We need a small pneumatic gripper with three parallel jaws that close on one centre. It's for firms that build loading and assembly cells. They pick up rods from outside and rings from inside, and they buy whatever fits the plates and fingers they already own at the lowest price. Count on 2,000 a year, and keep the works cost under €70.

A workpiece weighs 1 kg; allow a friction of 0.12 and a safety factor of 4. At 0.5 MPa we promise 118 N a jaw closing and 130 N opening, 30 mm above the finger faces. Each jaw travels 4 mm, up to 60 cycles a minute, and the centre must repeat within 0.01 mm. Supply is dry filtered air, 0.1 to 0.6 MPa, through two M5 fittings. It works indoors at -10 to 60 °C, and nobody will grease it. A robot carries it, so stay under 400 g, 55 mm tall, and inside an 80 mm circle with the jaws open, all without fingers.

These sizes are fixed by what customers have. The mounting plate has a 42 mm spigot, up to 2 mm tall. Three M5 screws come from behind on a 53 mm circle, in line with the jaws, or three M5 screws go through from the front, midway between them. Two 4 mm dowels sit opposite each other on the same circle, 22.5° round from a through screw. Fingers fit over an 8 mm wide jaw, with two M4 screws at 12 mm pitch, 8 mm of thread, and a 3 mm cross key midway, 2 mm deep and 20.5 mm from the centre when closed. The cell must be able to sense open and closed with the usual slide-in cylinder switches, 6.2 mm wide and made for a groove with a 5 mm mouth.

# The design

**What the grip has to carry**

1. *Payload sets the closing force.* Three jaws at 118 N with a friction of 0.12 and a safety factor of 4 hold 3 × 118 × 0.12 / 4 = 10.6 N, or 1.08 kg. That covers the 1 kg workpiece.

2. *The fingers tip the jaws, and this is the hard load case.* At 0.6 MPa the opening grip rises to 130 × 1.2 = 156 N. It acts 30 mm above the finger faces, which is 45 mm above the underside of a 15 mm tall jaw. At that rated grip the moment is at most 156 × 45 = 7.0 N m on each jaw.

**One motion for three jaws**

3. *One piston drives a wedge cam along the axis.* A small cylinder behind each jaw would need a separate link to keep the three on centre. A plain wedge with return springs grips with the air's force in one direction only, and its springs use up force at 0.1 MPa. Here three sloping T-ribs on one cam run in T-grooves in the jaws, so the cam both pushes and pulls. The piston is double-acting, with no spring.

4. *The wedge lies 37° from the axis.* A jaw moves tan 37° = 0.754 mm per millimetre of piston, so a 5.5 mm stroke gives 4.14 mm. Play of 0.04 mm across the wedge costs 0.05 mm of that. At 45° the frictionless closing force would fall from 253 to 191 N a jaw. At 30° the stroke would grow to 7.2 mm, and the body with it.

5. *The bore is 40 mm.* With a 12 mm rod, 0.5 MPa gives 628 N opening and 572 N closing. Without friction that is 572 / (3 × 0.754) = 253 N a jaw, so 47% must survive friction. A 32 mm bore gives 153 N and would need 77%. A 50 mm bore has a radius of 25 mm, but the through holes on the given circle start at 23.75 mm.

**A short cylinder behind a given mounting face**

6. *The cylinder opens toward the mounting face.* The 42 mm centring recess also takes the cap, held by a circlip that sits 2 mm below the face. The cap sees 0.6 × π/4 × 42² = 831 N. One circlip replaces a ring of screws, for which the 1 mm step round the bore has no room.

7. *The piston nests over the rod seal.* The seal sits in a 23 mm boss, and a hollow 3.5 mm deep in the piston passes over it. This saves 3.5 mm of height. The hollow's floor meets the boss to end the opening stroke; the piston meets the cap to end closing.

8. *The cam and its 12 mm shank are one piece.* The shank runs in the bore of the dividing wall with 0.045 mm of play after coating. An M5 bolt holds the piston. At 2.2 N m it clamps with about 2.2 / (0.2 × 0.005) = 2,200 N, against a greatest pull of 686 N.

**Keeping a tipping jaw straight**

9. *The jaws slide directly in T-slots in the body.* Roller rails would add a pair to each of 6,000 jaws a year and more width, which the cost aim rules out. An 8 mm stem guides the jaw sideways and a 16 mm flange takes tipping, with 0.06 mm of play after coating.

10. *The slides are shortest when open.* About 15 mm of full-width flange is still supported. With contact spread as a triangle, 7.0 N m gives 7,000 / (2/3 × 15) = 700 N, and the cam adds up to 251 N. Over two lands 3.2 mm wide and 7.5 mm long this is about 20 MPa on average and up to twice that at the ends, and a tenth more at the grip estimated below. That greased steel on hard-anodised aluminium lasts under this isn't shown; its wear has to be measured under load, and the slides lengthened if it is too great.

11. *The wedge needs hardened steel on both sides.* Closing at 0.6 MPa pulls each rib with 229 N along the axis, or 229 / sin 37° = 380 N across the slope. Two lands 0.5 mm wide and about 6 mm long carry it at some 60 MPa, and more at the upper end when the jaw tips. Jaws and cam are therefore C45, induction hardened and ground.

**Air, switches and grease**

12. *Two M5 ports lead in through 1 mm passages.* At 50 mm/s the piston takes 1,257 × 50 = 63,000 mm³/s, which is 80 m/s in the passage. The stroke then lasts 0.11 s. Valve, throttles and the check valves that hold the grip stay outside.

13. *A rubber magnet ring in the piston works the switches.* Four lengthwise grooves, 5 mm at the mouth and 6.4 mm inside, take them. Their floors lie 4 mm from the magnet. There is no wiring inside.

14. *Seals are nitrile, and the grease is a lithium soap type with PTFE,* to suit -10 to 60 °C and dry air. The middle of each slot floor is sunk 0.4 mm and holds a reserve.

**Making 2,000 a year**

- Body, 6061-T6: sawn from an extrusion that already has the switch grooves, then turned, milled and hard anodised. Cutting 8,000 undercut grooves a year would work against the cost aim. Aluminium keeps the mass down.
- Jaws, C45: milled, hardened, ground and nickel plated. Undercuts at the stem's root give the wheel its run-out.
- Cam, C45: turned, its ribs milled on an indexer, hardened, ground and hard chromed.
- Piston and cap, 6061-T6: turned and hard anodised.
- Piston bolt, stainless 303: turned, with a broached socket.
- Centre plate, stainless 304, and PET label: laser-cut, with no press tool to pay for.
- Bought: seals, O-rings, magnet ring, 42 mm circlip and three M3 × 6 countersunk screws.

**Assembly and service**

1. Wash the parts, and grease each sliding face as it goes in.
2. Fold the rod seal into the boss, lips toward the cylinder.
3. Slide the jaws in from the rim and leave them 7.2 mm outside their closed place.
4. Lower the cam from the jaw face. The shank enters its guide first; then the ribs land on the jaws' lips and draw them inward.
5. Fit magnet and seal to the piston, and push it in from the rear.
6. Fit the bolt with its O-ring and thread locker.
7. Fit the cap with its O-ring, then the circlip.
8. Screw the centre plate down, test for leaks, stroke and force, and stick on the label.

For service, first vent the cylinder, as the check valves keep it under pressure. Then the circlip, cap and bolt come off and the piston slides out with its seal. The rod seal needs the cam out as well.

**Check against the brief**

- Grip of 118 and 130 N: to be tested. With greased friction of 0.12 and 30 N of seal drag I estimate 140 N closing and 149 N opening. Dry, it would miss.
- Payload of 1 kg: follows from the grip, so to be tested with it.
- Travel of 4 mm: met as drawn, 4.09 mm after wedge play. The length tolerances may take no more than 0.12 mm of the stroke.
- 60 cycles a minute, 0.1 MPa starting, -10 to 60 °C and life without regreasing: to be tested.
- Centre within 0.01 mm: to be tested. One cam and ground wedge faces serve it, but the shank's 0.045 mm of play is over four times the limit. Unless the load seats the cam alike each time, the guide must be fitted closer.
- Circle of 80 mm: met, 71.9 mm over the jaws' outer corners when open. Height of 55 mm: met, 47 mm.
- Mass of 400 g: met, 350 g.
- Mounting, finger, port and switch sizes: met, though a 2 mm spigot clears the circlip by only 0.05 mm, so the groove's tolerance must keep its lip above 2 mm. Telling open from closed over a 5.5 mm magnet stroke: to be tested.
- €70: not costed, and this has to be done before release. The extruded grooves, direct slides and single circlip serve it.

Weak spots still open:

- The groove's side walls in the jaw's nose are 1 mm thick, and 0.7 mm where the undercut crosses them. They need a stress sum with the notches and a fatigue test; if they fail, groove and rib must be narrower.
- The circlip groove leaves 0.7 mm of wall behind each switch groove. Its fatigue under the cap's load has to be worked out.
- The slots are open at the rim, so this is no gripper for chips or coolant. Whether the loading cells bring any is a question to the buyer, not yet answered.
- The ribs' entry into the jaws has to be proved on the first set.

The gravest: the grip goes when the air goes, and a robot can then drop 1 kg on someone. The gripper's instructions, still to be written, must therefore call for pilot-operated check valves at both ports, and for venting the cylinder before service. They may name only a kind of valve that has held the workpiece in a test, and that test has still to be done before release.

design.py (build123d, millimetres) builds the pieces and their assembly, and ends with product, the parts list, where each made piece names the folder of its shop programs. Its other words: bodies: what moves as one, the first standing still; joins: how the copies of a body hold; joints: a tree, each at 0 in the pose drawn; flexible: thin and springy; stops: copies that meet at the end of a range; couples: gears, screws, belts and cables; order: each copy with the way it comes from, and how far; show: about six seconds of the product at work; stands: false if it is held, hung or bolted down; mounted: what a wall, door or bench holds; part_of: the larger machine; yearly: how many are made in a year; spec: the ratings, loads, sizes and flows of such a product; aside: pushed off its place meanwhile; drives: what moves each axis; tools: tool points with their payload.

FILE: design.py
"""Air behind the piston drives a wedge cam toward the jaw face and opens the jaws; air on the rod side closes them.
Z is the axis, from the mounting face. The jaws are drawn closed."""
import math

from build123d import *


# Coats. The pieces are drawn bare, and each fit leaves room for what the coats add across two faces.
ANODISE_UM, NICKEL_UM, CHROME_UM = 25, 5, 10  # aluminium pieces, jaws, cam
ANODISE = ANODISE_UM / 1000  # half of the layer grows outward
NICKEL, CHROME = 2 * NICKEL_UM / 1000, 2 * CHROME_UM / 1000

# Body: an extruded section with four switch grooves
BODY_D = 62
BODY_H = 44
FACE_BEVEL = 3.6  # width of the broad chamfer round the jaw face
FACE_BEVEL_ANGLE = 25
EDGE = 0.3  # broken edges and lead-ins
FACE_EDGE = 0.2  # round the counterbores and the plate's recess
JAW_ANGLES = (0, 120, 240)
BOLT_ANGLES = (60, 180, 300)
SWITCH_ANGLES = (40, 80, 280, 320)
SWITCH_MOUTH = 5  # the groove of D-Y59 and D-Y7 cylinder switches
SWITCH_W = 6.4  # the switches are 6.2 wide; the extrusion strays by 0.15, and is anodised
SWITCH_FLOOR_R = 23
SWITCH_SHOULDER_R = 26.2
SWITCH_CORNER = 0.2

# Mounting: M5 cap screws (ISO 4762) from the jaw side, or M5 from behind
BOLT_CIRCLE = 53
BOLT_HOLE = 5.5
BOLT_SEAT_D = 9.5
BOLT_SEAT_DEPTH = 9
COARSE_PITCH = {3: 0.5, 4: 0.7, 5: 0.8}
DRILL_POINT = 140
MOUNT_THREAD = (5, 10, 12.5)  # diameter, thread depth, drilled depth
DOWEL_D = 4  # H9 hole and slot for ISO 2338 pins
DOWEL_DEPTH = 4
DOWEL_CORE, DOWEL_DRILLED = 3.8, 4.6  # drilled before reaming
DOWEL_SLOT_L = 6
DOWEL_ANGLE = 157.5  # the slot lies opposite

# Ports: M5 x 0.8, with a flat for a gasketed push-in fitting of 8 across flats and 4 of thread
OPEN_PORT = (200, 9)  # angle, height
CLOSE_PORT = (160, 26)
PORT_FACE_D = 9.5
PORT_FACE_R = 30
PORT_THREAD = (5, 6, 7.3)
PASSAGE_D = 1

# Cylinder, from the mounting face inward
BORE = 40
STROKE = 5.5  # leaves 4 at each jaw, after the wedge's lost motion and the tolerances
RECESS_D = 42  # H9 centring recess, 2 deep to the circlip, which also seats the cap
CAP_Z = 4
CAP_T = 4
CIRCLIP_GROOVE_D = 44.65  # DIN 472, 42 x 1.75: 44.5 H12 once anodised; the lip is shorter than the standard's, and bears ten times the cap's load
CIRCLIP_GROOVE_W = 1.95  # 1.85 H13 once anodised, which leaves cap and ring 0.15 of end play
SEAL_LEAD = 0.5  # length of the 30 degree lead-ins that seals pass
SEAL_LEAD_R = SEAL_LEAD * math.tan(math.radians(30))
BORE_LEAD = 0.9  # opens wider than the piston seal
BORE_LEAD_R = BORE_LEAD * SEAL_LEAD_R / SEAL_LEAD
WELL_D = BORE - 1  # the milled well round the boss keeps off the turned bore; the piston's seal and land stop short of it
BOSS_D = 23
BOSS_H = 5
BOSS_MOUTH_D = 12.6  # lets the air reach the rod seal
ROD_D = 12
ROD_SEAL_GROOVE_D = 16
ROD_SEAL_DEPTH = 1.6  # from the boss's lower end to the groove
SEAL_GROOVE_W = 3.15  # rod and piston seals
CHAMBER_D = 16  # room for the cam's hub

# Piston
PISTON_Z = CAP_Z + CAP_T
PISTON_H = 12
PISTON_PLAY = 0.15  # at the guide land, where the anodising takes 0.05 of it
PISTON_LAND_D = 39  # behind the seal
PISTON_PAD_D = 30  # meets the cap, and leaves the air a way behind the piston
PISTON_PAD_H = 0.4
PISTON_SEAL_Z = 1.7
PISTON_SEAL_GROOVE_D = 33
MAGNET_Z = 6
MAGNET_OD, MAGNET_ID, MAGNET_H = 38, 27, 5
MAGNET_SLIT = 0.5
MAGNET_PLAY = 0.1
MAGNET_LIP_D = 31  # the slit ring springs over it
HOLLOW_D = 25  # nests over the boss
HOLLOW_DEPTH = 3.5
ROD_SEAT_DEPTH = 1.5
HEAD_SEAT_D = 8
HEAD_SEAT_DEPTH = 4.7  # sinks the bolt's head under the pad
BOSS_Z = PISTON_Z + PISTON_H - HOLLOW_DEPTH + STROKE  # the boss ends the opening stroke
WALL_Z = BOSS_Z + BOSS_H
ROD_SEAL_Z = BOSS_Z + ROD_SEAL_DEPTH

# Piston bolt: tightened to 2.2 N m, it clamps with three times the piston's greatest pull
BOLT_D, BOLT_L = 5, 9
BOLT_HEAD_D, BOLT_HEAD_H = HEAD_SEAT_D - 0.1, HEAD_SEAT_DEPTH - 0.2
BOLT_PLAIN = 1.5  # the thread runs out so far under the head
BOLT_TIP = 0.6
BOLT_KEY, BOLT_KEY_DEPTH = 4, 2.5  # hexagon socket
BOLT_PILOT_D, BOLT_PILOT_DEPTH = 4.1, 3
BOLT_RING = (6, 1)  # O-ring: bore, cord
BOLT_GROOVE_D, BOLT_GROOVE_W, BOLT_GROOVE_Z = 6.4, 1.3, 1
BOLT_Z = PISTON_Z + HEAD_SEAT_DEPTH

# Cap: alike on both faces, so that it goes in either way round
CAP_D = RECESS_D - 0.1
CAP_EDGE = 0.2  # small, as the rim bears on step and circlip
CAP_RING = (39, 1.5)  # O-ring: bore, cord
CAP_GROOVE_D, CAP_GROOVE_W = 39.6, 2

# T-slots and jaws
JAW_W = 7.97  # 8 h9 once plated, for the fingers
SLIDE_PLAY = 0.06  # in width and in height, once anodised and plated
SLIDE_GAP = SLIDE_PLAY + ANODISE + NICKEL
SLOT_Z = 32
SLOT_W = JAW_W + SLIDE_GAP
SLOT_FLANGE_W, SLOT_FLANGE_H = 16.2, 7
SLOT_RELIEF = 0.4  # the middle of the floor is sunk and holds grease; the jaw bears on two lands
SLOT_END_R = 10.5  # centre of the flange slot's round end
CHAMBER_Z = SLOT_Z - SLOT_RELIEF
JAW_Z = SLOT_Z + SLIDE_GAP / 2
JAW_H = 15
FLANGE_W, FLANGE_H = 16, SLOT_FLANGE_H - SLIDE_GAP
FLANGE_EDGE = 0.5
FLANGE_R = 11  # the flange tapers from here to the nose
JAW_END_R = 31
PAD_R = 10
NOSE_R, NOSE_H = 3.2, 10.5  # the nose runs under the plate
NOSE_FILLET = 0.76
JAW_CORNER = 0.4
PAD_EDGE = 0.2
UNDERCUT_W, UNDERCUT_DEPTH = 0.7, 0.3  # run-out of the grinding wheel
UNDERCUT_Z = FLANGE_H + 0.1  # just clear of the ground shoulder
KEY_W, KEY_DEPTH = 3, 2  # H9 cross slot, for the fingers
KEY_R = (PAD_R + JAW_END_R) / 2
FINGER_PITCH = 12
FINGER_THREAD = (4, 8, 9.2)  # M4, for the fingers
FINGER_HOLES_R = (KEY_R - FINGER_PITCH / 2, KEY_R + FINGER_PITCH / 2)

# Wedge: a T-groove in each jaw, and a T-rib on the cam
WEDGE_ANGLE = 37  # from the axis
RAMP_R = 15.5  # where the groove's floor meets the closed jaw's underside
GROOVE_W, GROOVE_H = 6, 2.7  # a wheel of 2.5 passes under the lips
GROOVE_CORNER = 0.3  # keeps the quench from cracking the nose
GROOVE_NECK_W = 3.2
LIP_T = 2.4  # with its gap, room for such a wheel under the rib's head
WEDGE_PLAY = 0.04 + NICKEL + CHROME  # across the ground faces that open and close the jaw, before they are plated
WEDGE_GAP = 0.2  # at each face that doesn't bear
RIB_W = 5
RIB_NECK_W = GROOVE_NECK_W - 2 * WEDGE_GAP
RIB_CORNER = 0.4  # ground radius at the root of the rib's head
LIP_EDGE = RIB_CORNER  # the chamfer of the jaw's lips clears it
RIB_CUT_BACK = 1  # at the tip, so that the head drops into the groove with room to spare
RIB_LEAD = 0.5  # chamfer round the end of the rib's head that enters the groove
RIB_LEAD_R = RAMP_R - 4  # it runs out in the groove behind the head
MOUTH_R, MOUTH_D = NOSE_R + 0.5, 4.5  # place and size of the countersink that leads the rib's neck in between the lips
WEDGE_RATIO = math.tan(math.radians(WEDGE_ANGLE))
JAW_TRAVEL = STROKE * WEDGE_RATIO

# Cam
CAM_D = 2 * (RAMP_R - RIB_CUT_BACK)
CAM_T = 5
CAM_GAP = 0.4  # over the chamber's floor, of which the circlip's end play takes 0.15
CAM_Z = CHAMBER_Z + CAM_GAP
HUB_D = CHAMBER_D - 1
HUB_FILLET = 2.5
ROD_PLAY = 0.045  # in the guide and in the piston's seat, once anodised and plated
SHANK_D = ROD_D - ROD_PLAY - ANODISE - CHROME
SHANK_L = CAM_Z - (PISTON_Z + PISTON_H - HOLLOW_DEPTH - ROD_SEAT_DEPTH)
SHANK_RELIEF_D, SHANK_RELIEF_W = 11.2, 1.3
SHANK_THREAD = (BOLT_D, 8, 10)

# Centre plate and its screws
PLATE_D = 30
PLATE_T = 1.21
PLATE_RECESS_D = 30.6
PLATE_Z = BODY_H - PLATE_T
NOTCH_W, NOTCH_R, NOTCH_CORNER = 8.8, 9, 0.5
SCREW_CIRCLE = 22
SCREW_D, SCREW_L = 3, 6  # length
SCREW_HEAD_D, SCREW_RIM = 5.5, 0.15  # ISO 7046
SCREW_SINK_D = SCREW_HEAD_D + 2 * SCREW_RIM
SCREW_HOLE = 4.2  # leaves a land under the countersink
SCREW_THREAD = (SCREW_D, 5.8, 6.8)
SCREW_MOUTH = 3.8  # clears the head's cone
CROSS_D, CROSS_W, CROSS_DEPTH = 3.2, 0.85, 1.7  # Phillips no. 1
CROSS_FLOOR_D, CROSS_CORE = 1, 2.2
CROSS_TURNS = (45, 55, 70)

# Label
LABEL_W, LABEL_H, LABEL_T, LABEL_CORNER = 9, 28, 0.1, 1.5
LABEL_ANGLE, LABEL_Z = 266.5, 20.5

# Bought seals at their free sizes, and the circlip
PISTON_SEAL_OD, PISTON_SEAL_ID, PISTON_SEAL_W = 40.7, 32.7, 2.5
PISTON_SEAL_BEAD = 1.6
ROD_SEAL_H, ROD_SEAL_FLARE, ROD_SEAL_LIP = 2.6, 0.25, 0.7
CIRCLIP_T, CIRCLIP_B, CIRCLIP_LUG, CIRCLIP_HOLE, CIRCLIP_GAP = 1.75, 4.1, 5.9, 2.5, 7.1

FROM_FLOOR = (Align.CENTER, Align.CENTER, Align.MIN)
FROM_TOP = (Align.CENTER, Align.CENTER, Align.MAX)
OUTWARD = (Align.MIN, Align.CENTER)


def polar(r, angle, z=0):
    return (r * math.cos(math.radians(angle)), r * math.sin(math.radians(angle)), z)


def half_section(*points):
    """A closed outline of (radius, height) points, to revolve about Z."""
    with BuildSketch(Plane.XZ) as section:
        with BuildLine():
            Polyline(*points, close=True)
        make_face()
    return section.sketch


def point_length(d):
    return d / 2 / math.tan(math.radians(DRILL_POINT / 2))


def blind_hole(d, depth, core, drilled, mouth):
    """The room of a tapped or reamed hole that goes down from z = 0: countersink, full size, drilled end and point."""
    with BuildPart() as hole:
        revolve(half_section((0, 0), (mouth / 2, 0), (d / 2, (d - mouth) / 2), (d / 2, -depth), (core / 2, -depth),
                             (core / 2, -drilled), (0, -drilled - point_length(core))), Axis.Z)
    return hole.part


def tapped_hole(d, depth, drilled, mouth=None):
    return blind_hole(d, depth, d - COARSE_PITCH[d], drilled, mouth or d + EDGE)


def countersink(d):
    """The room of a 90 degree countersink that goes down from z = 0."""
    with BuildPart() as cone:
        revolve(half_section((0, 0), (d / 2, 0), (0, -d / 2)), Axis.Z)
    return cone.part


def port_plane(angle, z):
    """The spot face of a port, looking outward."""
    return Plane(polar(PORT_FACE_R, angle, z), x_dir=(0, 0, 1), z_dir=polar(1, angle))


def ramp_plane(z=0):
    """The floor of the T-groove of a closed jaw whose underside lies at z: x runs up the slope, and z points at the cam."""
    sin, cos = math.sin(math.radians(WEDGE_ANGLE)), math.cos(math.radians(WEDGE_ANGLE))
    return Plane((RAMP_R, 0, z), x_dir=(-sin, 0, cos), z_dir=(-cos, 0, -sin))


def body_section():
    """The extruded section."""
    lip_r = SWITCH_SHOULDER_R + (SWITCH_W - SWITCH_MOUTH) / 2
    side = [(SWITCH_FLOOR_R, SWITCH_W / 2), (SWITCH_SHOULDER_R, SWITCH_W / 2), (lip_r, SWITCH_MOUTH / 2), (BODY_D, SWITCH_MOUTH / 2)]
    with BuildSketch() as section:
        Circle(BODY_D / 2)
        with Locations(*[Rot(0, 0, angle) for angle in SWITCH_ANGLES]):
            Polygon(*[(x, -y) for x, y in side], *reversed(side), align=None, mode=Mode.SUBTRACT)
        fillet([v for v in section.vertices() if abs(v.Y) > 1], SWITCH_CORNER)
    return section.sketch


def make_body():
    r, bevel_drop = BODY_D / 2, FACE_BEVEL * math.tan(math.radians(FACE_BEVEL_ANGLE))
    circlip_z, seal_end = CAP_Z - CIRCLIP_GROOVE_W, ROD_SEAL_Z + SEAL_GROOVE_W
    with BuildPart() as body:
        extrude(body_section(), BODY_H)
        revolve(half_section((r - FACE_BEVEL, BODY_H), (r + FACE_BEVEL, BODY_H - 2 * bevel_drop), (r + FACE_BEVEL, BODY_H)), Axis.Z, mode=Mode.SUBTRACT)
        revolve(half_section((r - EDGE, 0), (r + EDGE, 2 * EDGE), (r + EDGE, 0)), Axis.Z, mode=Mode.SUBTRACT)
        # Recess, circlip groove, bore, well, boss with the rod seal's groove, rod guide, cam chamber and plate recess
        revolve(half_section(
            (0, 0), (RECESS_D / 2 + SEAL_LEAD_R, 0), (RECESS_D / 2, SEAL_LEAD), (RECESS_D / 2, circlip_z),
            (CIRCLIP_GROOVE_D / 2, circlip_z), (CIRCLIP_GROOVE_D / 2, CAP_Z), (RECESS_D / 2 + SEAL_LEAD_R, CAP_Z), (RECESS_D / 2, CAP_Z + SEAL_LEAD),
            (RECESS_D / 2, PISTON_Z), (BORE / 2 + BORE_LEAD_R, PISTON_Z), (BORE / 2, PISTON_Z + BORE_LEAD), (BORE / 2, BOSS_Z - BORE_LEAD),
            (WELL_D / 2, BOSS_Z), (WELL_D / 2, WALL_Z), (BOSS_D / 2, WALL_Z), (BOSS_D / 2, BOSS_Z),
            (BOSS_MOUTH_D / 2 + EDGE, BOSS_Z), (BOSS_MOUTH_D / 2, BOSS_Z + EDGE),
            (BOSS_MOUTH_D / 2, ROD_SEAL_Z), (ROD_SEAL_GROOVE_D / 2, ROD_SEAL_Z), (ROD_SEAL_GROOVE_D / 2, seal_end), (ROD_D / 2, seal_end),
            (ROD_D / 2, CHAMBER_Z - EDGE), (ROD_D / 2 + EDGE, CHAMBER_Z), (CHAMBER_D / 2, CHAMBER_Z),
            (CHAMBER_D / 2, PLATE_Z - EDGE), (CHAMBER_D / 2 + EDGE, PLATE_Z), (PLATE_RECESS_D / 2, PLATE_Z),
            (PLATE_RECESS_D / 2, BODY_H - FACE_EDGE), (PLATE_RECESS_D / 2 + FACE_EDGE, BODY_H), (0, BODY_H)), Axis.Z, mode=Mode.SUBTRACT)
        # T-slots
        with BuildSketch(Plane.XY.offset(CHAMBER_Z)):
            with PolarLocations(0, len(JAW_ANGLES)):
                Rectangle(BODY_D, SLOT_W, align=OUTWARD)
        extrude(amount=BODY_H, mode=Mode.SUBTRACT)
        with BuildSketch(Plane.XY.offset(SLOT_Z)):
            with PolarLocations(SLOT_END_R + r / 2, len(JAW_ANGLES)):
                SlotCenterToCenter(r, SLOT_FLANGE_W)
        extrude(amount=SLOT_FLANGE_H, mode=Mode.SUBTRACT)
        with BuildSketch(*[Plane.YZ.rotated((0, 0, angle)) for angle in JAW_ANGLES]):  # the shoulders' broken edges clear the stem's root
            with Locations(*[(side * SLOT_W / 2, SLOT_Z + SLOT_FLANGE_H) for side in (-1, 1)]):
                RegularPolygon(EDGE, 4)
        extrude(amount=r, mode=Mode.SUBTRACT)
        # Through holes, whose counterbores run out through the rim
        with BuildSketch(Plane.XY.offset(BODY_H)):
            with PolarLocations(BOLT_CIRCLE / 2 + BOLT_SEAT_D / 2, len(BOLT_ANGLES), BOLT_ANGLES[0]):
                SlotCenterToCenter(BOLT_SEAT_D, BOLT_SEAT_D)
        extrude(amount=-BOLT_SEAT_DEPTH, mode=Mode.SUBTRACT)
        with Locations(*[polar(BOLT_CIRCLE / 2, angle, BODY_H) for angle in BOLT_ANGLES]):
            add(countersink(BOLT_SEAT_D + 2 * FACE_EDGE), mode=Mode.SUBTRACT)
        with Locations(*[Pos(polar(BOLT_CIRCLE / 2, angle)) * Rot(180, 0, 0) for angle in BOLT_ANGLES]):
            CounterSinkHole(BOLT_HOLE / 2, BOLT_HOLE / 2 + EDGE, BODY_H, 90)
        with Locations(*[polar(SCREW_CIRCLE / 2, angle, PLATE_Z) for angle in BOLT_ANGLES]):
            add(tapped_hole(*SCREW_THREAD, SCREW_MOUTH), mode=Mode.SUBTRACT)
        # Tapped holes, dowel hole and dowel slot of the mounting face
        with Locations(*[Pos(polar(BOLT_CIRCLE / 2, angle)) * Rot(180, 0, 0) for angle in JAW_ANGLES]):
            add(tapped_hole(*MOUNT_THREAD), mode=Mode.SUBTRACT)
        with Locations(Pos(polar(BOLT_CIRCLE / 2, DOWEL_ANGLE)) * Rot(180, 0, 0)):
            add(blind_hole(DOWEL_D, DOWEL_DEPTH, DOWEL_CORE, DOWEL_DRILLED, DOWEL_D + 2 * EDGE), mode=Mode.SUBTRACT)
        with BuildSketch():
            with PolarLocations(BOLT_CIRCLE / 2, 1, DOWEL_ANGLE + 180):
                SlotOverall(DOWEL_SLOT_L, DOWEL_D)
        extrude(amount=DOWEL_DEPTH, mode=Mode.SUBTRACT)
        # Ports
        with Locations(port_plane(*OPEN_PORT), port_plane(*CLOSE_PORT)):
            Cylinder(PORT_FACE_D / 2, r - PORT_FACE_R + EDGE, align=FROM_FLOOR, mode=Mode.SUBTRACT)
            add(tapped_hole(*PORT_THREAD), mode=Mode.SUBTRACT)
            Cylinder(PASSAGE_D / 2, PORT_FACE_R - WELL_D / 2 + EDGE, align=FROM_TOP, mode=Mode.SUBTRACT)
    return body.part


def flange_outline():
    """Half of the jaw's flange in plan, from the nose to the outer end."""
    return [(NOSE_R, JAW_W / 2), (FLANGE_R, FLANGE_W / 2), (JAW_END_R - JAW_CORNER, FLANGE_W / 2), (JAW_END_R, FLANGE_W / 2 - JAW_CORNER)]


def stem_outline():
    """Half of the jaw's stem in plan."""
    return [(NOSE_R, JAW_W / 2 - JAW_CORNER), (NOSE_R + JAW_CORNER, JAW_W / 2), (JAW_END_R - JAW_CORNER, JAW_W / 2), (JAW_END_R, JAW_W / 2 - JAW_CORNER)]


def root_outline():
    """Half of the stem in plan at its root, where the undercuts run round the corners and out through the end."""
    y = JAW_W / 2 - UNDERCUT_DEPTH
    return [(NOSE_R, y), (JAW_END_R - JAW_CORNER, y), (JAW_END_R, y - JAW_CORNER)]


def both_sides(half):
    return [(x, -y) for x, y in half] + half[::-1]


def make_jaw():
    """Its origin lies level with its underside, where the gripper's axis passes when it is closed."""
    ramp = ramp_plane()
    with BuildPart() as jaw:
        with BuildSketch():
            Polygon(*both_sides(flange_outline()), align=None)
        extrude(amount=FLANGE_H)
        with BuildSketch():
            Polygon(*both_sides(stem_outline()), align=None)
        extrude(amount=JAW_H)
        # Step over the nose with the inner pad's broken corners, and the cross slot between the pads
        with BuildSketch(Plane.XZ):
            with Locations((0, NOSE_H + JAW_H / 2)):
                RectangleRounded(2 * PAD_R, JAW_H, NOSE_FILLET)
        extrude(amount=FLANGE_W, both=True, mode=Mode.SUBTRACT)
        with BuildSketch(*[Plane((PAD_R + JAW_CORNER, side * JAW_W / 2, NOSE_H), x_dir=(-1, side, 0), z_dir=(side, 1, 0)) for side in (-1, 1)]):
            RectangleRounded(JAW_W, JAW_H, NOSE_FILLET, align=(Align.MIN, Align.MIN))
        extrude(amount=JAW_W / 2, both=True, mode=Mode.SUBTRACT)
        with Locations((KEY_R, 0, JAW_H)):
            Box(KEY_W, FLANGE_W, KEY_DEPTH, align=FROM_TOP, mode=Mode.SUBTRACT)
        chamfer(jaw.edges().group_by(Axis.Z)[-1], PAD_EDGE)
        # Broken edges of the flange, and the undercuts at the stem's root
        with BuildSketch(Plane.YZ):
            with Locations(*[(side * FLANGE_W / 2, z) for side in (-1, 1) for z in (0, FLANGE_H)]):
                RegularPolygon(FLANGE_EDGE, 4)
        extrude(amount=JAW_END_R, mode=Mode.SUBTRACT)
        with BuildSketch(Plane.XZ):
            with Locations((JAW_END_R, 0)):
                RegularPolygon(EDGE, 4)
        extrude(amount=FLANGE_W, both=True, mode=Mode.SUBTRACT)
        with BuildSketch(Plane.XY.offset(UNDERCUT_Z)):
            Rectangle(BODY_D, FLANGE_W, align=OUTWARD)
            Polygon(*both_sides(root_outline()), align=None, mode=Mode.SUBTRACT)
        extrude(amount=UNDERCUT_W, mode=Mode.SUBTRACT)
        # Sloping face and T-groove with its countersunk mouth
        with Locations((MOUTH_R, 0, NOSE_H)):
            add(countersink(MOUTH_D), mode=Mode.SUBTRACT)
        with BuildSketch(Plane(ramp.origin, x_dir=ramp.y_dir, z_dir=ramp.x_dir)):
            RectangleRounded(GROOVE_W, GROOVE_H, GROOVE_CORNER, align=(Align.CENTER, Align.MIN))
            with Locations(*[(side * GROOVE_NECK_W / 2, GROOVE_H) for side in (-1, 1)]):
                RegularPolygon(LIP_EDGE, 4)
        extrude(amount=JAW_END_R, both=True, mode=Mode.SUBTRACT)
        with Locations(ramp):
            Box(BODY_D, GROOVE_NECK_W, GROOVE_H + LIP_T, align=FROM_FLOOR, mode=Mode.SUBTRACT)
            with Locations((0, 0, GROOVE_H + LIP_T)):
                Box(BODY_D, BODY_D, JAW_H, align=FROM_FLOOR, mode=Mode.SUBTRACT)
        with Locations(*[(r, 0, JAW_H) for r in FINGER_HOLES_R]):
            add(tapped_hole(*FINGER_THREAD), mode=Mode.SUBTRACT)
    return jaw.part


def make_cam():
    """A shank and a hub with three sloping T-ribs; z = 0 is the face toward the wall."""
    ramps = [Rot(0, 0, angle) * Location(ramp_plane(JAW_Z - CAM_Z)) for angle in JAW_ANGLES]
    under_head = GROOVE_H - WEDGE_PLAY / 2
    with BuildPart() as cam:
        with BuildSketch() as star:
            Circle(HUB_D / 2)
            with PolarLocations(0, len(JAW_ANGLES)):
                Rectangle(CAM_D, RIB_W, align=OUTWARD)
            fillet([v for v in star.vertices() if math.hypot(v.X, v.Y) < HUB_D and abs(v.Y) > 1], HUB_FILLET)
            Circle(CAM_D / 2, mode=Mode.INTERSECT)
        extrude(amount=CAM_T)
        with Locations(*ramps):
            with Locations((0, 0, WEDGE_PLAY / 2)):
                Box(CAM_D, FLANGE_W, CAM_T, align=FROM_TOP, mode=Mode.SUBTRACT)
        # Grooves under the heads, for the jaws' lips
        with BuildSketch(*[Plane(ramp.origin, x_dir=ramp.y_dir, z_dir=ramp.x_dir) for ramp in map(Plane, ramps)]) as grooves:
            with Locations(*[(side * (RIB_NECK_W + JAW_W) / 2, under_head) for side in (-1, 1)]):
                Rectangle(JAW_W, GROOVE_H + LIP_T + WEDGE_GAP - under_head, align=(Align.CENTER, Align.MIN))
            fillet(grooves.vertices().group_by(Axis.Y)[0], RIB_CORNER)
        extrude(amount=CAM_D / 2, both=True, mode=Mode.SUBTRACT)
        # Lead-ins on the heads' tips and sides
        revolve(half_section((CAM_D / 2 - RIB_LEAD, 0), (CAM_D / 2 + RIB_LEAD, 2 * RIB_LEAD), (CAM_D / 2 + RIB_LEAD, 0)), Axis.Z, mode=Mode.SUBTRACT)
        with BuildSketch(*[Plane.YZ.rotated((0, 0, angle)).offset(RIB_LEAD_R) for angle in JAW_ANGLES]):
            with Locations(*[(side * RIB_W / 2, 0) for side in (-1, 1)]):
                RegularPolygon(RIB_LEAD, 4)
        extrude(amount=CAM_T, mode=Mode.SUBTRACT)
        revolve(half_section(
            (0, 0), (SHANK_RELIEF_D / 2, 0), (SHANK_RELIEF_D / 2, -SHANK_RELIEF_W), (SHANK_D / 2, -SHANK_RELIEF_W),
            (SHANK_D / 2, SEAL_LEAD - SHANK_L), (SHANK_D / 2 - SEAL_LEAD_R, -SHANK_L), (0, -SHANK_L)), Axis.Z)
        with Locations(Pos(0, 0, -SHANK_L) * Rot(180, 0, 0)):
            add(tapped_hole(*SHANK_THREAD), mode=Mode.SUBTRACT)
    return cam.part


def make_piston():
    """z = 0 is the pad toward the cap."""
    land, guide, lip = PISTON_LAND_D / 2, (BORE - PISTON_PLAY) / 2, MAGNET_LIP_D / 2
    seal_end, magnet_end = PISTON_SEAL_Z + SEAL_GROOVE_W, MAGNET_Z + MAGNET_H + MAGNET_PLAY
    hollow_z = PISTON_H - HOLLOW_DEPTH
    seat_z = hollow_z - ROD_SEAT_DEPTH
    with BuildPart() as piston:
        revolve(half_section(
            (0, 0), (PISTON_PAD_D / 2, 0), (PISTON_PAD_D / 2 + PISTON_PAD_H, PISTON_PAD_H), (land - EDGE, PISTON_PAD_H), (land, PISTON_PAD_H + EDGE),
            (land, seal_end), (guide, seal_end), (guide, MAGNET_Z), (lip, MAGNET_Z), (lip, PISTON_H - EDGE), (lip - EDGE, PISTON_H), (0, PISTON_H)), Axis.Z)
        # Grooves for the seal and the magnet
        for floor, start, end in ((PISTON_SEAL_GROOVE_D / 2, PISTON_SEAL_Z, seal_end), (MAGNET_ID / 2, MAGNET_Z, magnet_end)):
            revolve(half_section((floor, start), (BORE, start), (BORE, end), (floor, end)), Axis.Z, mode=Mode.SUBTRACT)
        # Seat of the bolt's head, bolt hole, seat of the shank, and hollow
        revolve(half_section(
            (0, 0), (HEAD_SEAT_D / 2 + SEAL_LEAD_R, 0), (HEAD_SEAT_D / 2, SEAL_LEAD), (HEAD_SEAT_D / 2, HEAD_SEAT_DEPTH), (BOLT_HOLE / 2, HEAD_SEAT_DEPTH),
            (BOLT_HOLE / 2, seat_z), (ROD_D / 2, seat_z), (ROD_D / 2, hollow_z - EDGE), (ROD_D / 2 + EDGE, hollow_z), (HOLLOW_D / 2, hollow_z),
            (HOLLOW_D / 2, PISTON_H), (0, PISTON_H)), Axis.Z, mode=Mode.SUBTRACT)
    return piston.part


def make_piston_bolt():
    """z = 0 is the face under the head, and the thread points down. An O-ring in the head parts the two air chambers."""
    head, groove_end = BOLT_HEAD_D / 2, BOLT_GROOVE_Z + BOLT_GROOVE_W
    with BuildPart() as bolt:
        revolve(half_section(
            (0, -BOLT_L), (BOLT_D / 2 - BOLT_TIP, -BOLT_L), (BOLT_D / 2, BOLT_TIP - BOLT_L), (BOLT_D / 2, 0), (head - EDGE, 0), (head, EDGE),
            (head, BOLT_GROOVE_Z), (BOLT_GROOVE_D / 2, BOLT_GROOVE_Z), (BOLT_GROOVE_D / 2, groove_end), (head, groove_end),
            (head, BOLT_HEAD_H - EDGE), (head - EDGE, BOLT_HEAD_H), (0, BOLT_HEAD_H)), Axis.Z)
        pilot_z = BOLT_HEAD_H - BOLT_PILOT_DEPTH
        revolve(half_section((0, BOLT_HEAD_H), (BOLT_PILOT_D / 2, BOLT_HEAD_H), (BOLT_PILOT_D / 2, pilot_z), (0, pilot_z - point_length(BOLT_PILOT_D))),
                Axis.Z, mode=Mode.SUBTRACT)
        with BuildSketch(Plane.XY.offset(BOLT_HEAD_H)):
            RegularPolygon(BOLT_KEY / 2, 6, major_radius=False)
        extrude(amount=-BOLT_KEY_DEPTH, mode=Mode.SUBTRACT)
    return bolt.part


def make_cap():
    """z = 0 is the face on the circlip."""
    r, groove_z = CAP_D / 2, (CAP_T - CAP_GROOVE_W) / 2
    with BuildPart() as cap:
        Cylinder(r, CAP_T, align=FROM_FLOOR)
        chamfer(cap.edges().filter_by(GeomType.CIRCLE), CAP_EDGE)
        revolve(half_section((CAP_GROOVE_D / 2, groove_z), (CAP_D, groove_z), (CAP_D, CAP_T - groove_z), (CAP_GROOVE_D / 2, CAP_T - groove_z)),
                Axis.Z, mode=Mode.SUBTRACT)
    return cap.part


def make_centre_plate():
    with BuildPart() as plate:
        with BuildSketch() as blank:
            Circle(PLATE_D / 2)
            with PolarLocations(NOTCH_R, len(JAW_ANGLES)):
                Rectangle(PLATE_D / 2, NOTCH_W, align=OUTWARD, mode=Mode.SUBTRACT)
            fillet(blank.vertices(), NOTCH_CORNER)
        extrude(amount=PLATE_T)
        with Locations(*[polar(SCREW_CIRCLE / 2, angle, PLATE_T) for angle in BOLT_ANGLES]):
            CounterSinkHole(SCREW_HOLE / 2, SCREW_SINK_D / 2, PLATE_T, 90)
    return plate.part


def make_label():
    """Blank, as it lies on the body: x points outward, and z = 0 is its middle."""
    with BuildPart() as label:
        with BuildSketch(Plane.YZ):
            RectangleRounded(LABEL_W, LABEL_H, LABEL_CORNER)
        extrude(amount=BODY_D)
        Cylinder(BODY_D / 2 + LABEL_T, BODY_H, rotation=(0, 0, 180), mode=Mode.INTERSECT)
        Cylinder(BODY_D / 2, BODY_H, rotation=(0, 0, 180), mode=Mode.SUBTRACT)
    return label.part


def make_plate_screw():
    """Countersunk, with a cross recess; z = 0 is the top of the head."""
    r, head = SCREW_D / 2, SCREW_HEAD_D / 2
    with BuildPart() as cross:
        revolve(half_section((0, 0), (CROSS_D / 2, 0), (CROSS_FLOOR_D / 2, -CROSS_DEPTH), (0, -CROSS_DEPTH)), Axis.Z)
        with BuildSketch():
            Rectangle(SCREW_HEAD_D, CROSS_W)
            Rectangle(CROSS_W, SCREW_HEAD_D)
            RegularPolygon(CROSS_CORE / 2, 4)
        extrude(amount=-CROSS_DEPTH, mode=Mode.INTERSECT)
    with BuildPart() as screw:
        revolve(half_section((0, 0), (head, 0), (head, -SCREW_RIM), (r, r - head - SCREW_RIM), (r, EDGE - SCREW_L), (r - EDGE, -SCREW_L), (0, -SCREW_L)), Axis.Z)
        add(cross.part, mode=Mode.SUBTRACT)
    return screw.part


def make_magnet():
    """A ring of magnetic rubber, slit so that it opens over the piston's lip. It works the switches in the body's grooves."""
    with BuildPart() as magnet:
        with BuildSketch():
            Circle(MAGNET_OD / 2)
            Circle(MAGNET_ID / 2, mode=Mode.SUBTRACT)
            Rectangle(MAGNET_OD, MAGNET_SLIT, align=OUTWARD, mode=Mode.SUBTRACT)
        extrude(amount=MAGNET_H)
    return magnet.part


def make_piston_seal():
    """Double-acting: a square back and a round sealing bead; z = 0 is its middle."""
    inner, bead = PISTON_SEAL_ID / 2, (PISTON_SEAL_OD - PISTON_SEAL_BEAD) / 2
    with BuildPart() as seal:
        with BuildSketch(Plane.XZ):
            with Locations((inner, 0)):
                RectangleRounded(PISTON_SEAL_W, PISTON_SEAL_W, EDGE, align=OUTWARD)
            with Locations((bead - PISTON_SEAL_BEAD / 2, 0)):
                SlotCenterToCenter(PISTON_SEAL_BEAD, PISTON_SEAL_BEAD)
        revolve(axis=Axis.Z)
    return seal.part


def make_rod_seal():
    """A U-cup: its heel lies on z = 0, and its lips point down, at the air."""
    inner, outer = ROD_D / 2, ROD_SEAL_GROOVE_D / 2
    lip_in, lip_out = inner - ROD_SEAL_FLARE, outer + ROD_SEAL_FLARE
    with BuildPart() as seal:
        revolve(half_section(
            (inner, 0), (outer, 0), (lip_out, -ROD_SEAL_H), (lip_out - ROD_SEAL_LIP, -ROD_SEAL_H), ((inner + outer) / 2, -ROD_SEAL_H / 2),
            (lip_in + ROD_SEAL_LIP, -ROD_SEAL_H), (lip_in, -ROD_SEAL_H)), Axis.Z)
    return seal.part


def make_o_ring(bore, cord):
    with BuildPart() as ring:
        Torus((bore + cord) / 2, cord / 2)
    return ring.part


def make_cap_o_ring():
    return make_o_ring(*CAP_RING)


def make_bolt_o_ring():
    return make_o_ring(*BOLT_RING)


def make_circlip():
    """DIN 472, as it sits in its groove."""
    outer = CIRCLIP_GROOVE_D / 2
    reach, across = outer - CIRCLIP_LUG + CIRCLIP_HOLE, CIRCLIP_GAP / 2 + CIRCLIP_HOLE
    turn = math.asin(across / reach)
    with BuildPart() as ring:
        with BuildSketch() as flat:
            Circle(outer + CIRCLIP_B)
            with Locations((0, -0.2 * CIRCLIP_B)):
                Circle(outer - 0.8 * CIRCLIP_B, mode=Mode.SUBTRACT)  # off centre: the ring thins toward its lugs
            with Locations(Rot(0, 0, math.degrees(turn))):
                with Locations((-CIRCLIP_GAP / 4, -outer)):
                    Rectangle(2 * CIRCLIP_HOLE + CIRCLIP_GAP / 2, 2 * CIRCLIP_LUG)
            mirror(about=Plane.YZ)
            Circle(outer, mode=Mode.INTERSECT)
            Rectangle(CIRCLIP_GAP, 2 * outer, align=(Align.CENTER, Align.MAX), mode=Mode.SUBTRACT)
            fillet(flat.vertices(), 0.2 * CIRCLIP_B)
            with Locations(*[(side * across, -reach * math.cos(turn)) for side in (-1, 1)]):
                Circle(CIRCLIP_HOLE / 2, mode=Mode.SUBTRACT)  # for the pliers
        extrude(amount=CIRCLIP_T)
    return ring.part


if __name__ == "__main__":
    jaw, screw = make_jaw(), make_plate_screw()
    assembly = Compound(children=[
        Location() * make_body(),  # Body-1
        *[Location((0, 0, JAW_Z), (0, 0, angle)) * jaw for angle in JAW_ANGLES],  # Jaw
        Location((0, 0, CAM_Z)) * make_cam(),  # Cam-1
        Location((0, 0, PISTON_Z)) * make_piston(),  # Piston-1
        Location((0, 0, PISTON_Z + MAGNET_Z + MAGNET_PLAY / 2)) * make_magnet(),  # Magnet ring-1
        Location((0, 0, PISTON_Z + PISTON_SEAL_Z + SEAL_GROOVE_W / 2)) * make_piston_seal(),  # Piston seal-1
        Location((0, 0, BOLT_Z), (180, 0, 0)) * make_piston_bolt(),  # Piston bolt-1
        Location((0, 0, BOLT_Z - BOLT_GROOVE_Z - BOLT_GROOVE_W / 2)) * make_bolt_o_ring(),  # Bolt O-ring-1
        Location((0, 0, ROD_SEAL_Z + SEAL_GROOVE_W)) * make_rod_seal(),  # Rod seal-1
        Location((0, 0, CAP_Z)) * make_cap(),  # Cap-1
        Location((0, 0, CAP_Z + CAP_T / 2)) * make_cap_o_ring(),  # Cap O-ring-1
        Location((0, 0, CAP_Z - CIRCLIP_T)) * make_circlip(),  # Circlip-1
        Location((0, 0, PLATE_Z)) * make_centre_plate(),  # Centre plate-1
        *[Location(polar(SCREW_CIRCLE / 2, angle, BODY_H), (0, 0, turn)) * screw for angle, turn in zip(BOLT_ANGLES, CROSS_TURNS)],  # Plate screw
        Location((0, 0, LABEL_Z), (0, 0, LABEL_ANGLE)) * make_label(),  # Label-1
    ])

# Supply: filtered air at 1 to 6 bar through the two M5 ports, from the machine's 5/2 valve, which also is its stop circuit.
# The gripper has no electrics; switches, fittings and fingers are sold apart.
# It is greased for life at assembly, and takes no oil in the air. With the grease's friction of 0.12 and 30 N of seal drag, a jaw grips
# with 140 N outside and 149 N inside at the rated pressure; the ratings hold up to a friction of 0.15.
GREASE = "lithium soap grease with PTFE, NLGI 2, PAO base oil, -30 to 120 C, fit for NBR"
BAR, MOST_BAR = 5, 6  # rated, highest
PUSH = BAR / 10 * math.pi * BORE ** 2 / 4  # N, opening
PULL = BAR / 10 * math.pi * (BORE ** 2 - ROD_D ** 2) / 4  # N, closing
GRIP_OUTSIDE, GRIP_INSIDE = 118, 130  # N a jaw
GRIP_HEIGHT = 30  # of the gripping point over the pads
RATED_TRAVEL = 4  # a jaw
JAW_ENTRY = NOSE_H * WEDGE_RATIO - (RIB_CUT_BACK + RIB_LEAD) / 2  # 7.2 out, within 0.7 either way, the grooves' mouths lie under the ribs
UP, DOWN = [0, 0, 1], [0, 0, -1]
JAWS = list(enumerate(JAW_ANGLES, 1))


def thread(male, d, start, end):
    return {"male": male, "d": d, "pitch": COARSE_PITCH[d], "from": list(start), "to": list(end)}


def greased(grams, faces):
    return f"{grams} g on {faces}: {GREASE}"


product = {
    "name": "Pneumatic three-jaw parallel gripper, 40 mm bore",
    "yearly": 2000,
    "pieces": {
        "Body": {"folder": "body", "material": "aluminium 6061-T6", "finish": "anodised aluminium"},
        "Jaw": {"folder": "jaw", "material": "steel C45", "finish": "bright plated steel"},  # nickel
        "Cam": {"folder": "cam", "material": "steel C45", "finish": "chrome",
                "threads": [thread(False, BOLT_D, (0, 0, -SHANK_L), (0, 0, SHANK_THREAD[1] - SHANK_L))]},
        "Piston": {"folder": "piston", "material": "aluminium 6061-T6", "finish": "anodised aluminium"},
        "Piston bolt": {"folder": "piston_bolt", "material": "stainless steel 303", "finish": "stainless steel",
                        "threads": [thread(True, BOLT_D, (0, 0, -BOLT_PLAIN), (0, 0, -BOLT_L))]},
        "Cap": {"folder": "cap", "material": "aluminium 6061-T6", "finish": "anodised aluminium"},
        "Centre plate": {"folder": "centre_plate", "material": "stainless steel 304", "finish": "polished stainless steel"},
        "Label": {"folder": "label", "material": "PET", "finish": "#c6c9cc plastic"},  # metallised, self-adhesive and printed
        "Plate screw": {"bought": "countersunk cross-recess screw ISO 7046 M3x6, stainless A2", "material": "stainless steel 304", "finish": "stainless steel",
                        "threads": [thread(True, SCREW_D, (0, 0, (SCREW_D - SCREW_SINK_D) / 2), (0, 0, -SCREW_L))]},
        # The magnet's rubber is filled with ferrite, three times as heavy as plain NBR
        "Magnet ring": {"bought": "rubber magnet ring 38 x 27 x 5, slit, magnetised along", "material": "rubber NBR", "finish": "dark brown rubber", "grams": 10},
        "Piston seal": {"bought": "pneumatic piston seal 40 x 33 x 2.5, double-acting, NBR", "material": "rubber NBR", "finish": "black rubber"},
        "Rod seal": {"bought": "pneumatic rod seal 12 x 16 x 2.6, U-cup, NBR", "material": "rubber NBR", "finish": "black rubber"},
        "Cap O-ring": {"bought": "ORING 39x1.5", "material": "rubber NBR"},
        "Bolt O-ring": {"bought": "ORING 6x1", "material": "rubber NBR"},
        # The circlip is squeezed with pliers to go in
        "Circlip": {"bought": "bore circlip DIN 472 42 x 1.75, groove 44.5 x 1.85", "material": "spring steel", "finish": "nickel", "grams": 5.4, "flexible": True},
    },
    "bodies": {
        "body": ["Body-1"],
        "piston": ["Piston-1", "Cam-1", "Piston bolt-1", "Bolt O-ring-1", "Magnet ring-1", "Piston seal-1"],
        **{f"jaw {n}": [f"Jaw-{n}"] for n, _ in JAWS},
    },
    "joins": [["Label-1", "Body-1", "glue"],
              ["Piston bolt-1", "Cam-1", "glue"], *[[f"Plate screw-{n}", "Body-1", "glue"] for n, _ in JAWS]],  # thread locker of medium strength, which a key undoes
    "joints": [
        {"name": "piston", "type": "slide", "on": "body", "moves": "piston", "at": [0, 0, WALL_Z], "axis": UP, "range": [0, STROKE]},
        # A jaw's range is that of a wedge without play: it loses 0.05 at each reversal
        *[{"name": f"jaw {n}", "type": "slide", "on": "body", "moves": f"jaw {n}", "at": polar(KEY_R, angle, SLOT_Z + SLOT_FLANGE_H / 2),
           "axis": polar(1, angle), "range": [0, JAW_TRAVEL]} for n, angle in JAWS],
    ],
    "stops": [{"joint": "piston", "at": 0, "between": ["Piston-1", "Cap-1"]}, {"joint": "piston", "at": STROKE, "between": ["Piston-1", "Body-1"]}],
    # Each couple is a T-rib that slides in its T-groove, and pushes and pulls
    "couples": [{"follows": f"jaw {n}", "drive": "piston", "ratio": WEDGE_RATIO, "between": [f"Jaw-{n}", "Cam-1"]} for n, _ in JAWS],
    # The cylinder is rated by its closing side, and opens with a tenth more
    "drives": [{"joint": "piston", "by": ["Body-1", "Piston-1"], "rated": round(PULL), "peak": round(PULL * MOST_BAR / BAR), "speed": 50}],
    # The work hangs between the fingers of all three jaws, by a friction of 0.12 with a safety of 4
    "tools": [{"on": "Jaw-1", "at": [KEY_R, 0, JAW_Z + JAW_H], "payload_kg": 1}],
    "order": [
        {"put": ["Body-1"]},
        {"put": ["Rod seal-1"], "from": DOWN, "travel": 30, "grease": greased(0.1, "the seal's lips and the rod guide")},
        *[{"put": [f"Jaw-{n}"], "from": polar(1, angle), "travel": 30, "grease": greased(0.2, "the T-slot, its sunk floor and the jaw's T-groove")} for n, angle in JAWS],
        # The jaws stand loose at JAW_ENTRY, and the shank enters its guide first. Each rib then lands on its jaw's lips, and draws it in as the cam sinks.
        {"put": ["Cam-1"], "from": UP, "travel": 35, "aside": {f"Jaw-{n}": polar(JAW_ENTRY, angle) for n, angle in JAWS},
         "grease": greased(0.2, "the shank and the ribs")},
        {"group": "piston", "steps": [{"put": ["Piston-1"]}, {"put": ["Magnet ring-1"], "from": UP, "travel": 10}, {"put": ["Piston seal-1"], "from": DOWN, "travel": 6}]},
        {"put": ["@piston"], "from": DOWN, "travel": 25, "grease": greased(0.3, "the bore, the guide land and the seal's groove")},
        {"group": "bolt", "steps": [{"put": ["Piston bolt-1"]}, {"put": ["Bolt O-ring-1"], "from": DOWN, "travel": 6}]},
        {"put": ["@bolt"], "from": DOWN, "travel": 25, "grease": greased(0.01, "the O-ring, clear of the thread")},
        {"group": "cap", "steps": [{"put": ["Cap-1"]}, {"put": ["Cap O-ring-1"], "from": DOWN, "travel": 5}]},
        {"put": ["@cap"], "from": DOWN, "travel": 12, "grease": greased(0.05, "the O-ring")},
        {"put": ["Circlip-1"], "from": DOWN, "travel": 8},
        {"put": ["Centre plate-1"], "from": UP, "travel": 8},
        {"put": ["Plate screw-1", "Plate screw-2", "Plate screw-3"], "from": UP, "travel": 10},
        {"put": ["Label-1"], "from": polar(1, LABEL_ANGLE), "travel": 5},
    ],
    "show": [{"move": {"piston": place}, "seconds": seconds} for seconds in (1.5, 1, 0.5) for place in (STROKE, 0)],
    "part_of": "handling robot",
    "stands": False,
    "mounted": ["Body-1"],  # in use it is bolted to a flange or a slide
    "spec": {
        "size": [BODY_D, BODY_D, SLOT_Z + JAW_H],
        "grams": 350,
        "mates": [["Body-1", "M5"], ["Body-1", f"PCD {BOLT_CIRCLE}"], ["Jaw-1", "M4"]],
        "work": [{"drive": "piston", "by": "fluid", "out": "jaw 1", "travel": RATED_TRAVEL, "newtons": len(JAWS) * grip, "rated": round(force)}
                 for grip, force in ((GRIP_OUTSIDE, PULL), (GRIP_INSIDE, PUSH))],  # all three jaws, closing and opening
        "loads": [{"in": "Body-1", "bar": MOST_BAR},
                  *[{"on": f"Jaw-{n}", "newtons": round(grip * MOST_BAR / BAR), "way": polar(side, angle), "at": polar(KEY_R, angle, JAW_Z + JAW_H + GRIP_HEIGHT)}
                    for grip, side in ((GRIP_OUTSIDE, 1), (GRIP_INSIDE, -1)) for n, angle in JAWS]],  # on the fingers, at the highest pressure
        "flows": [{"of": "air", "bar": MOST_BAR, "in": polar(PORT_FACE_R - 1, *OPEN_PORT), "out": polar(BORE / 2 - 2, OPEN_PORT[0], PISTON_Z + 2), "open": {"piston": STROKE}, "bore": PASSAGE_D},
                  {"of": "air", "bar": MOST_BAR, "in": polar(PORT_FACE_R - 1, *CLOSE_PORT), "out": polar(BORE / 2 - 2, CLOSE_PORT[0], BOSS_Z + 1), "open": {"piston": 0}, "bore": PASSAGE_D}],
    },
}
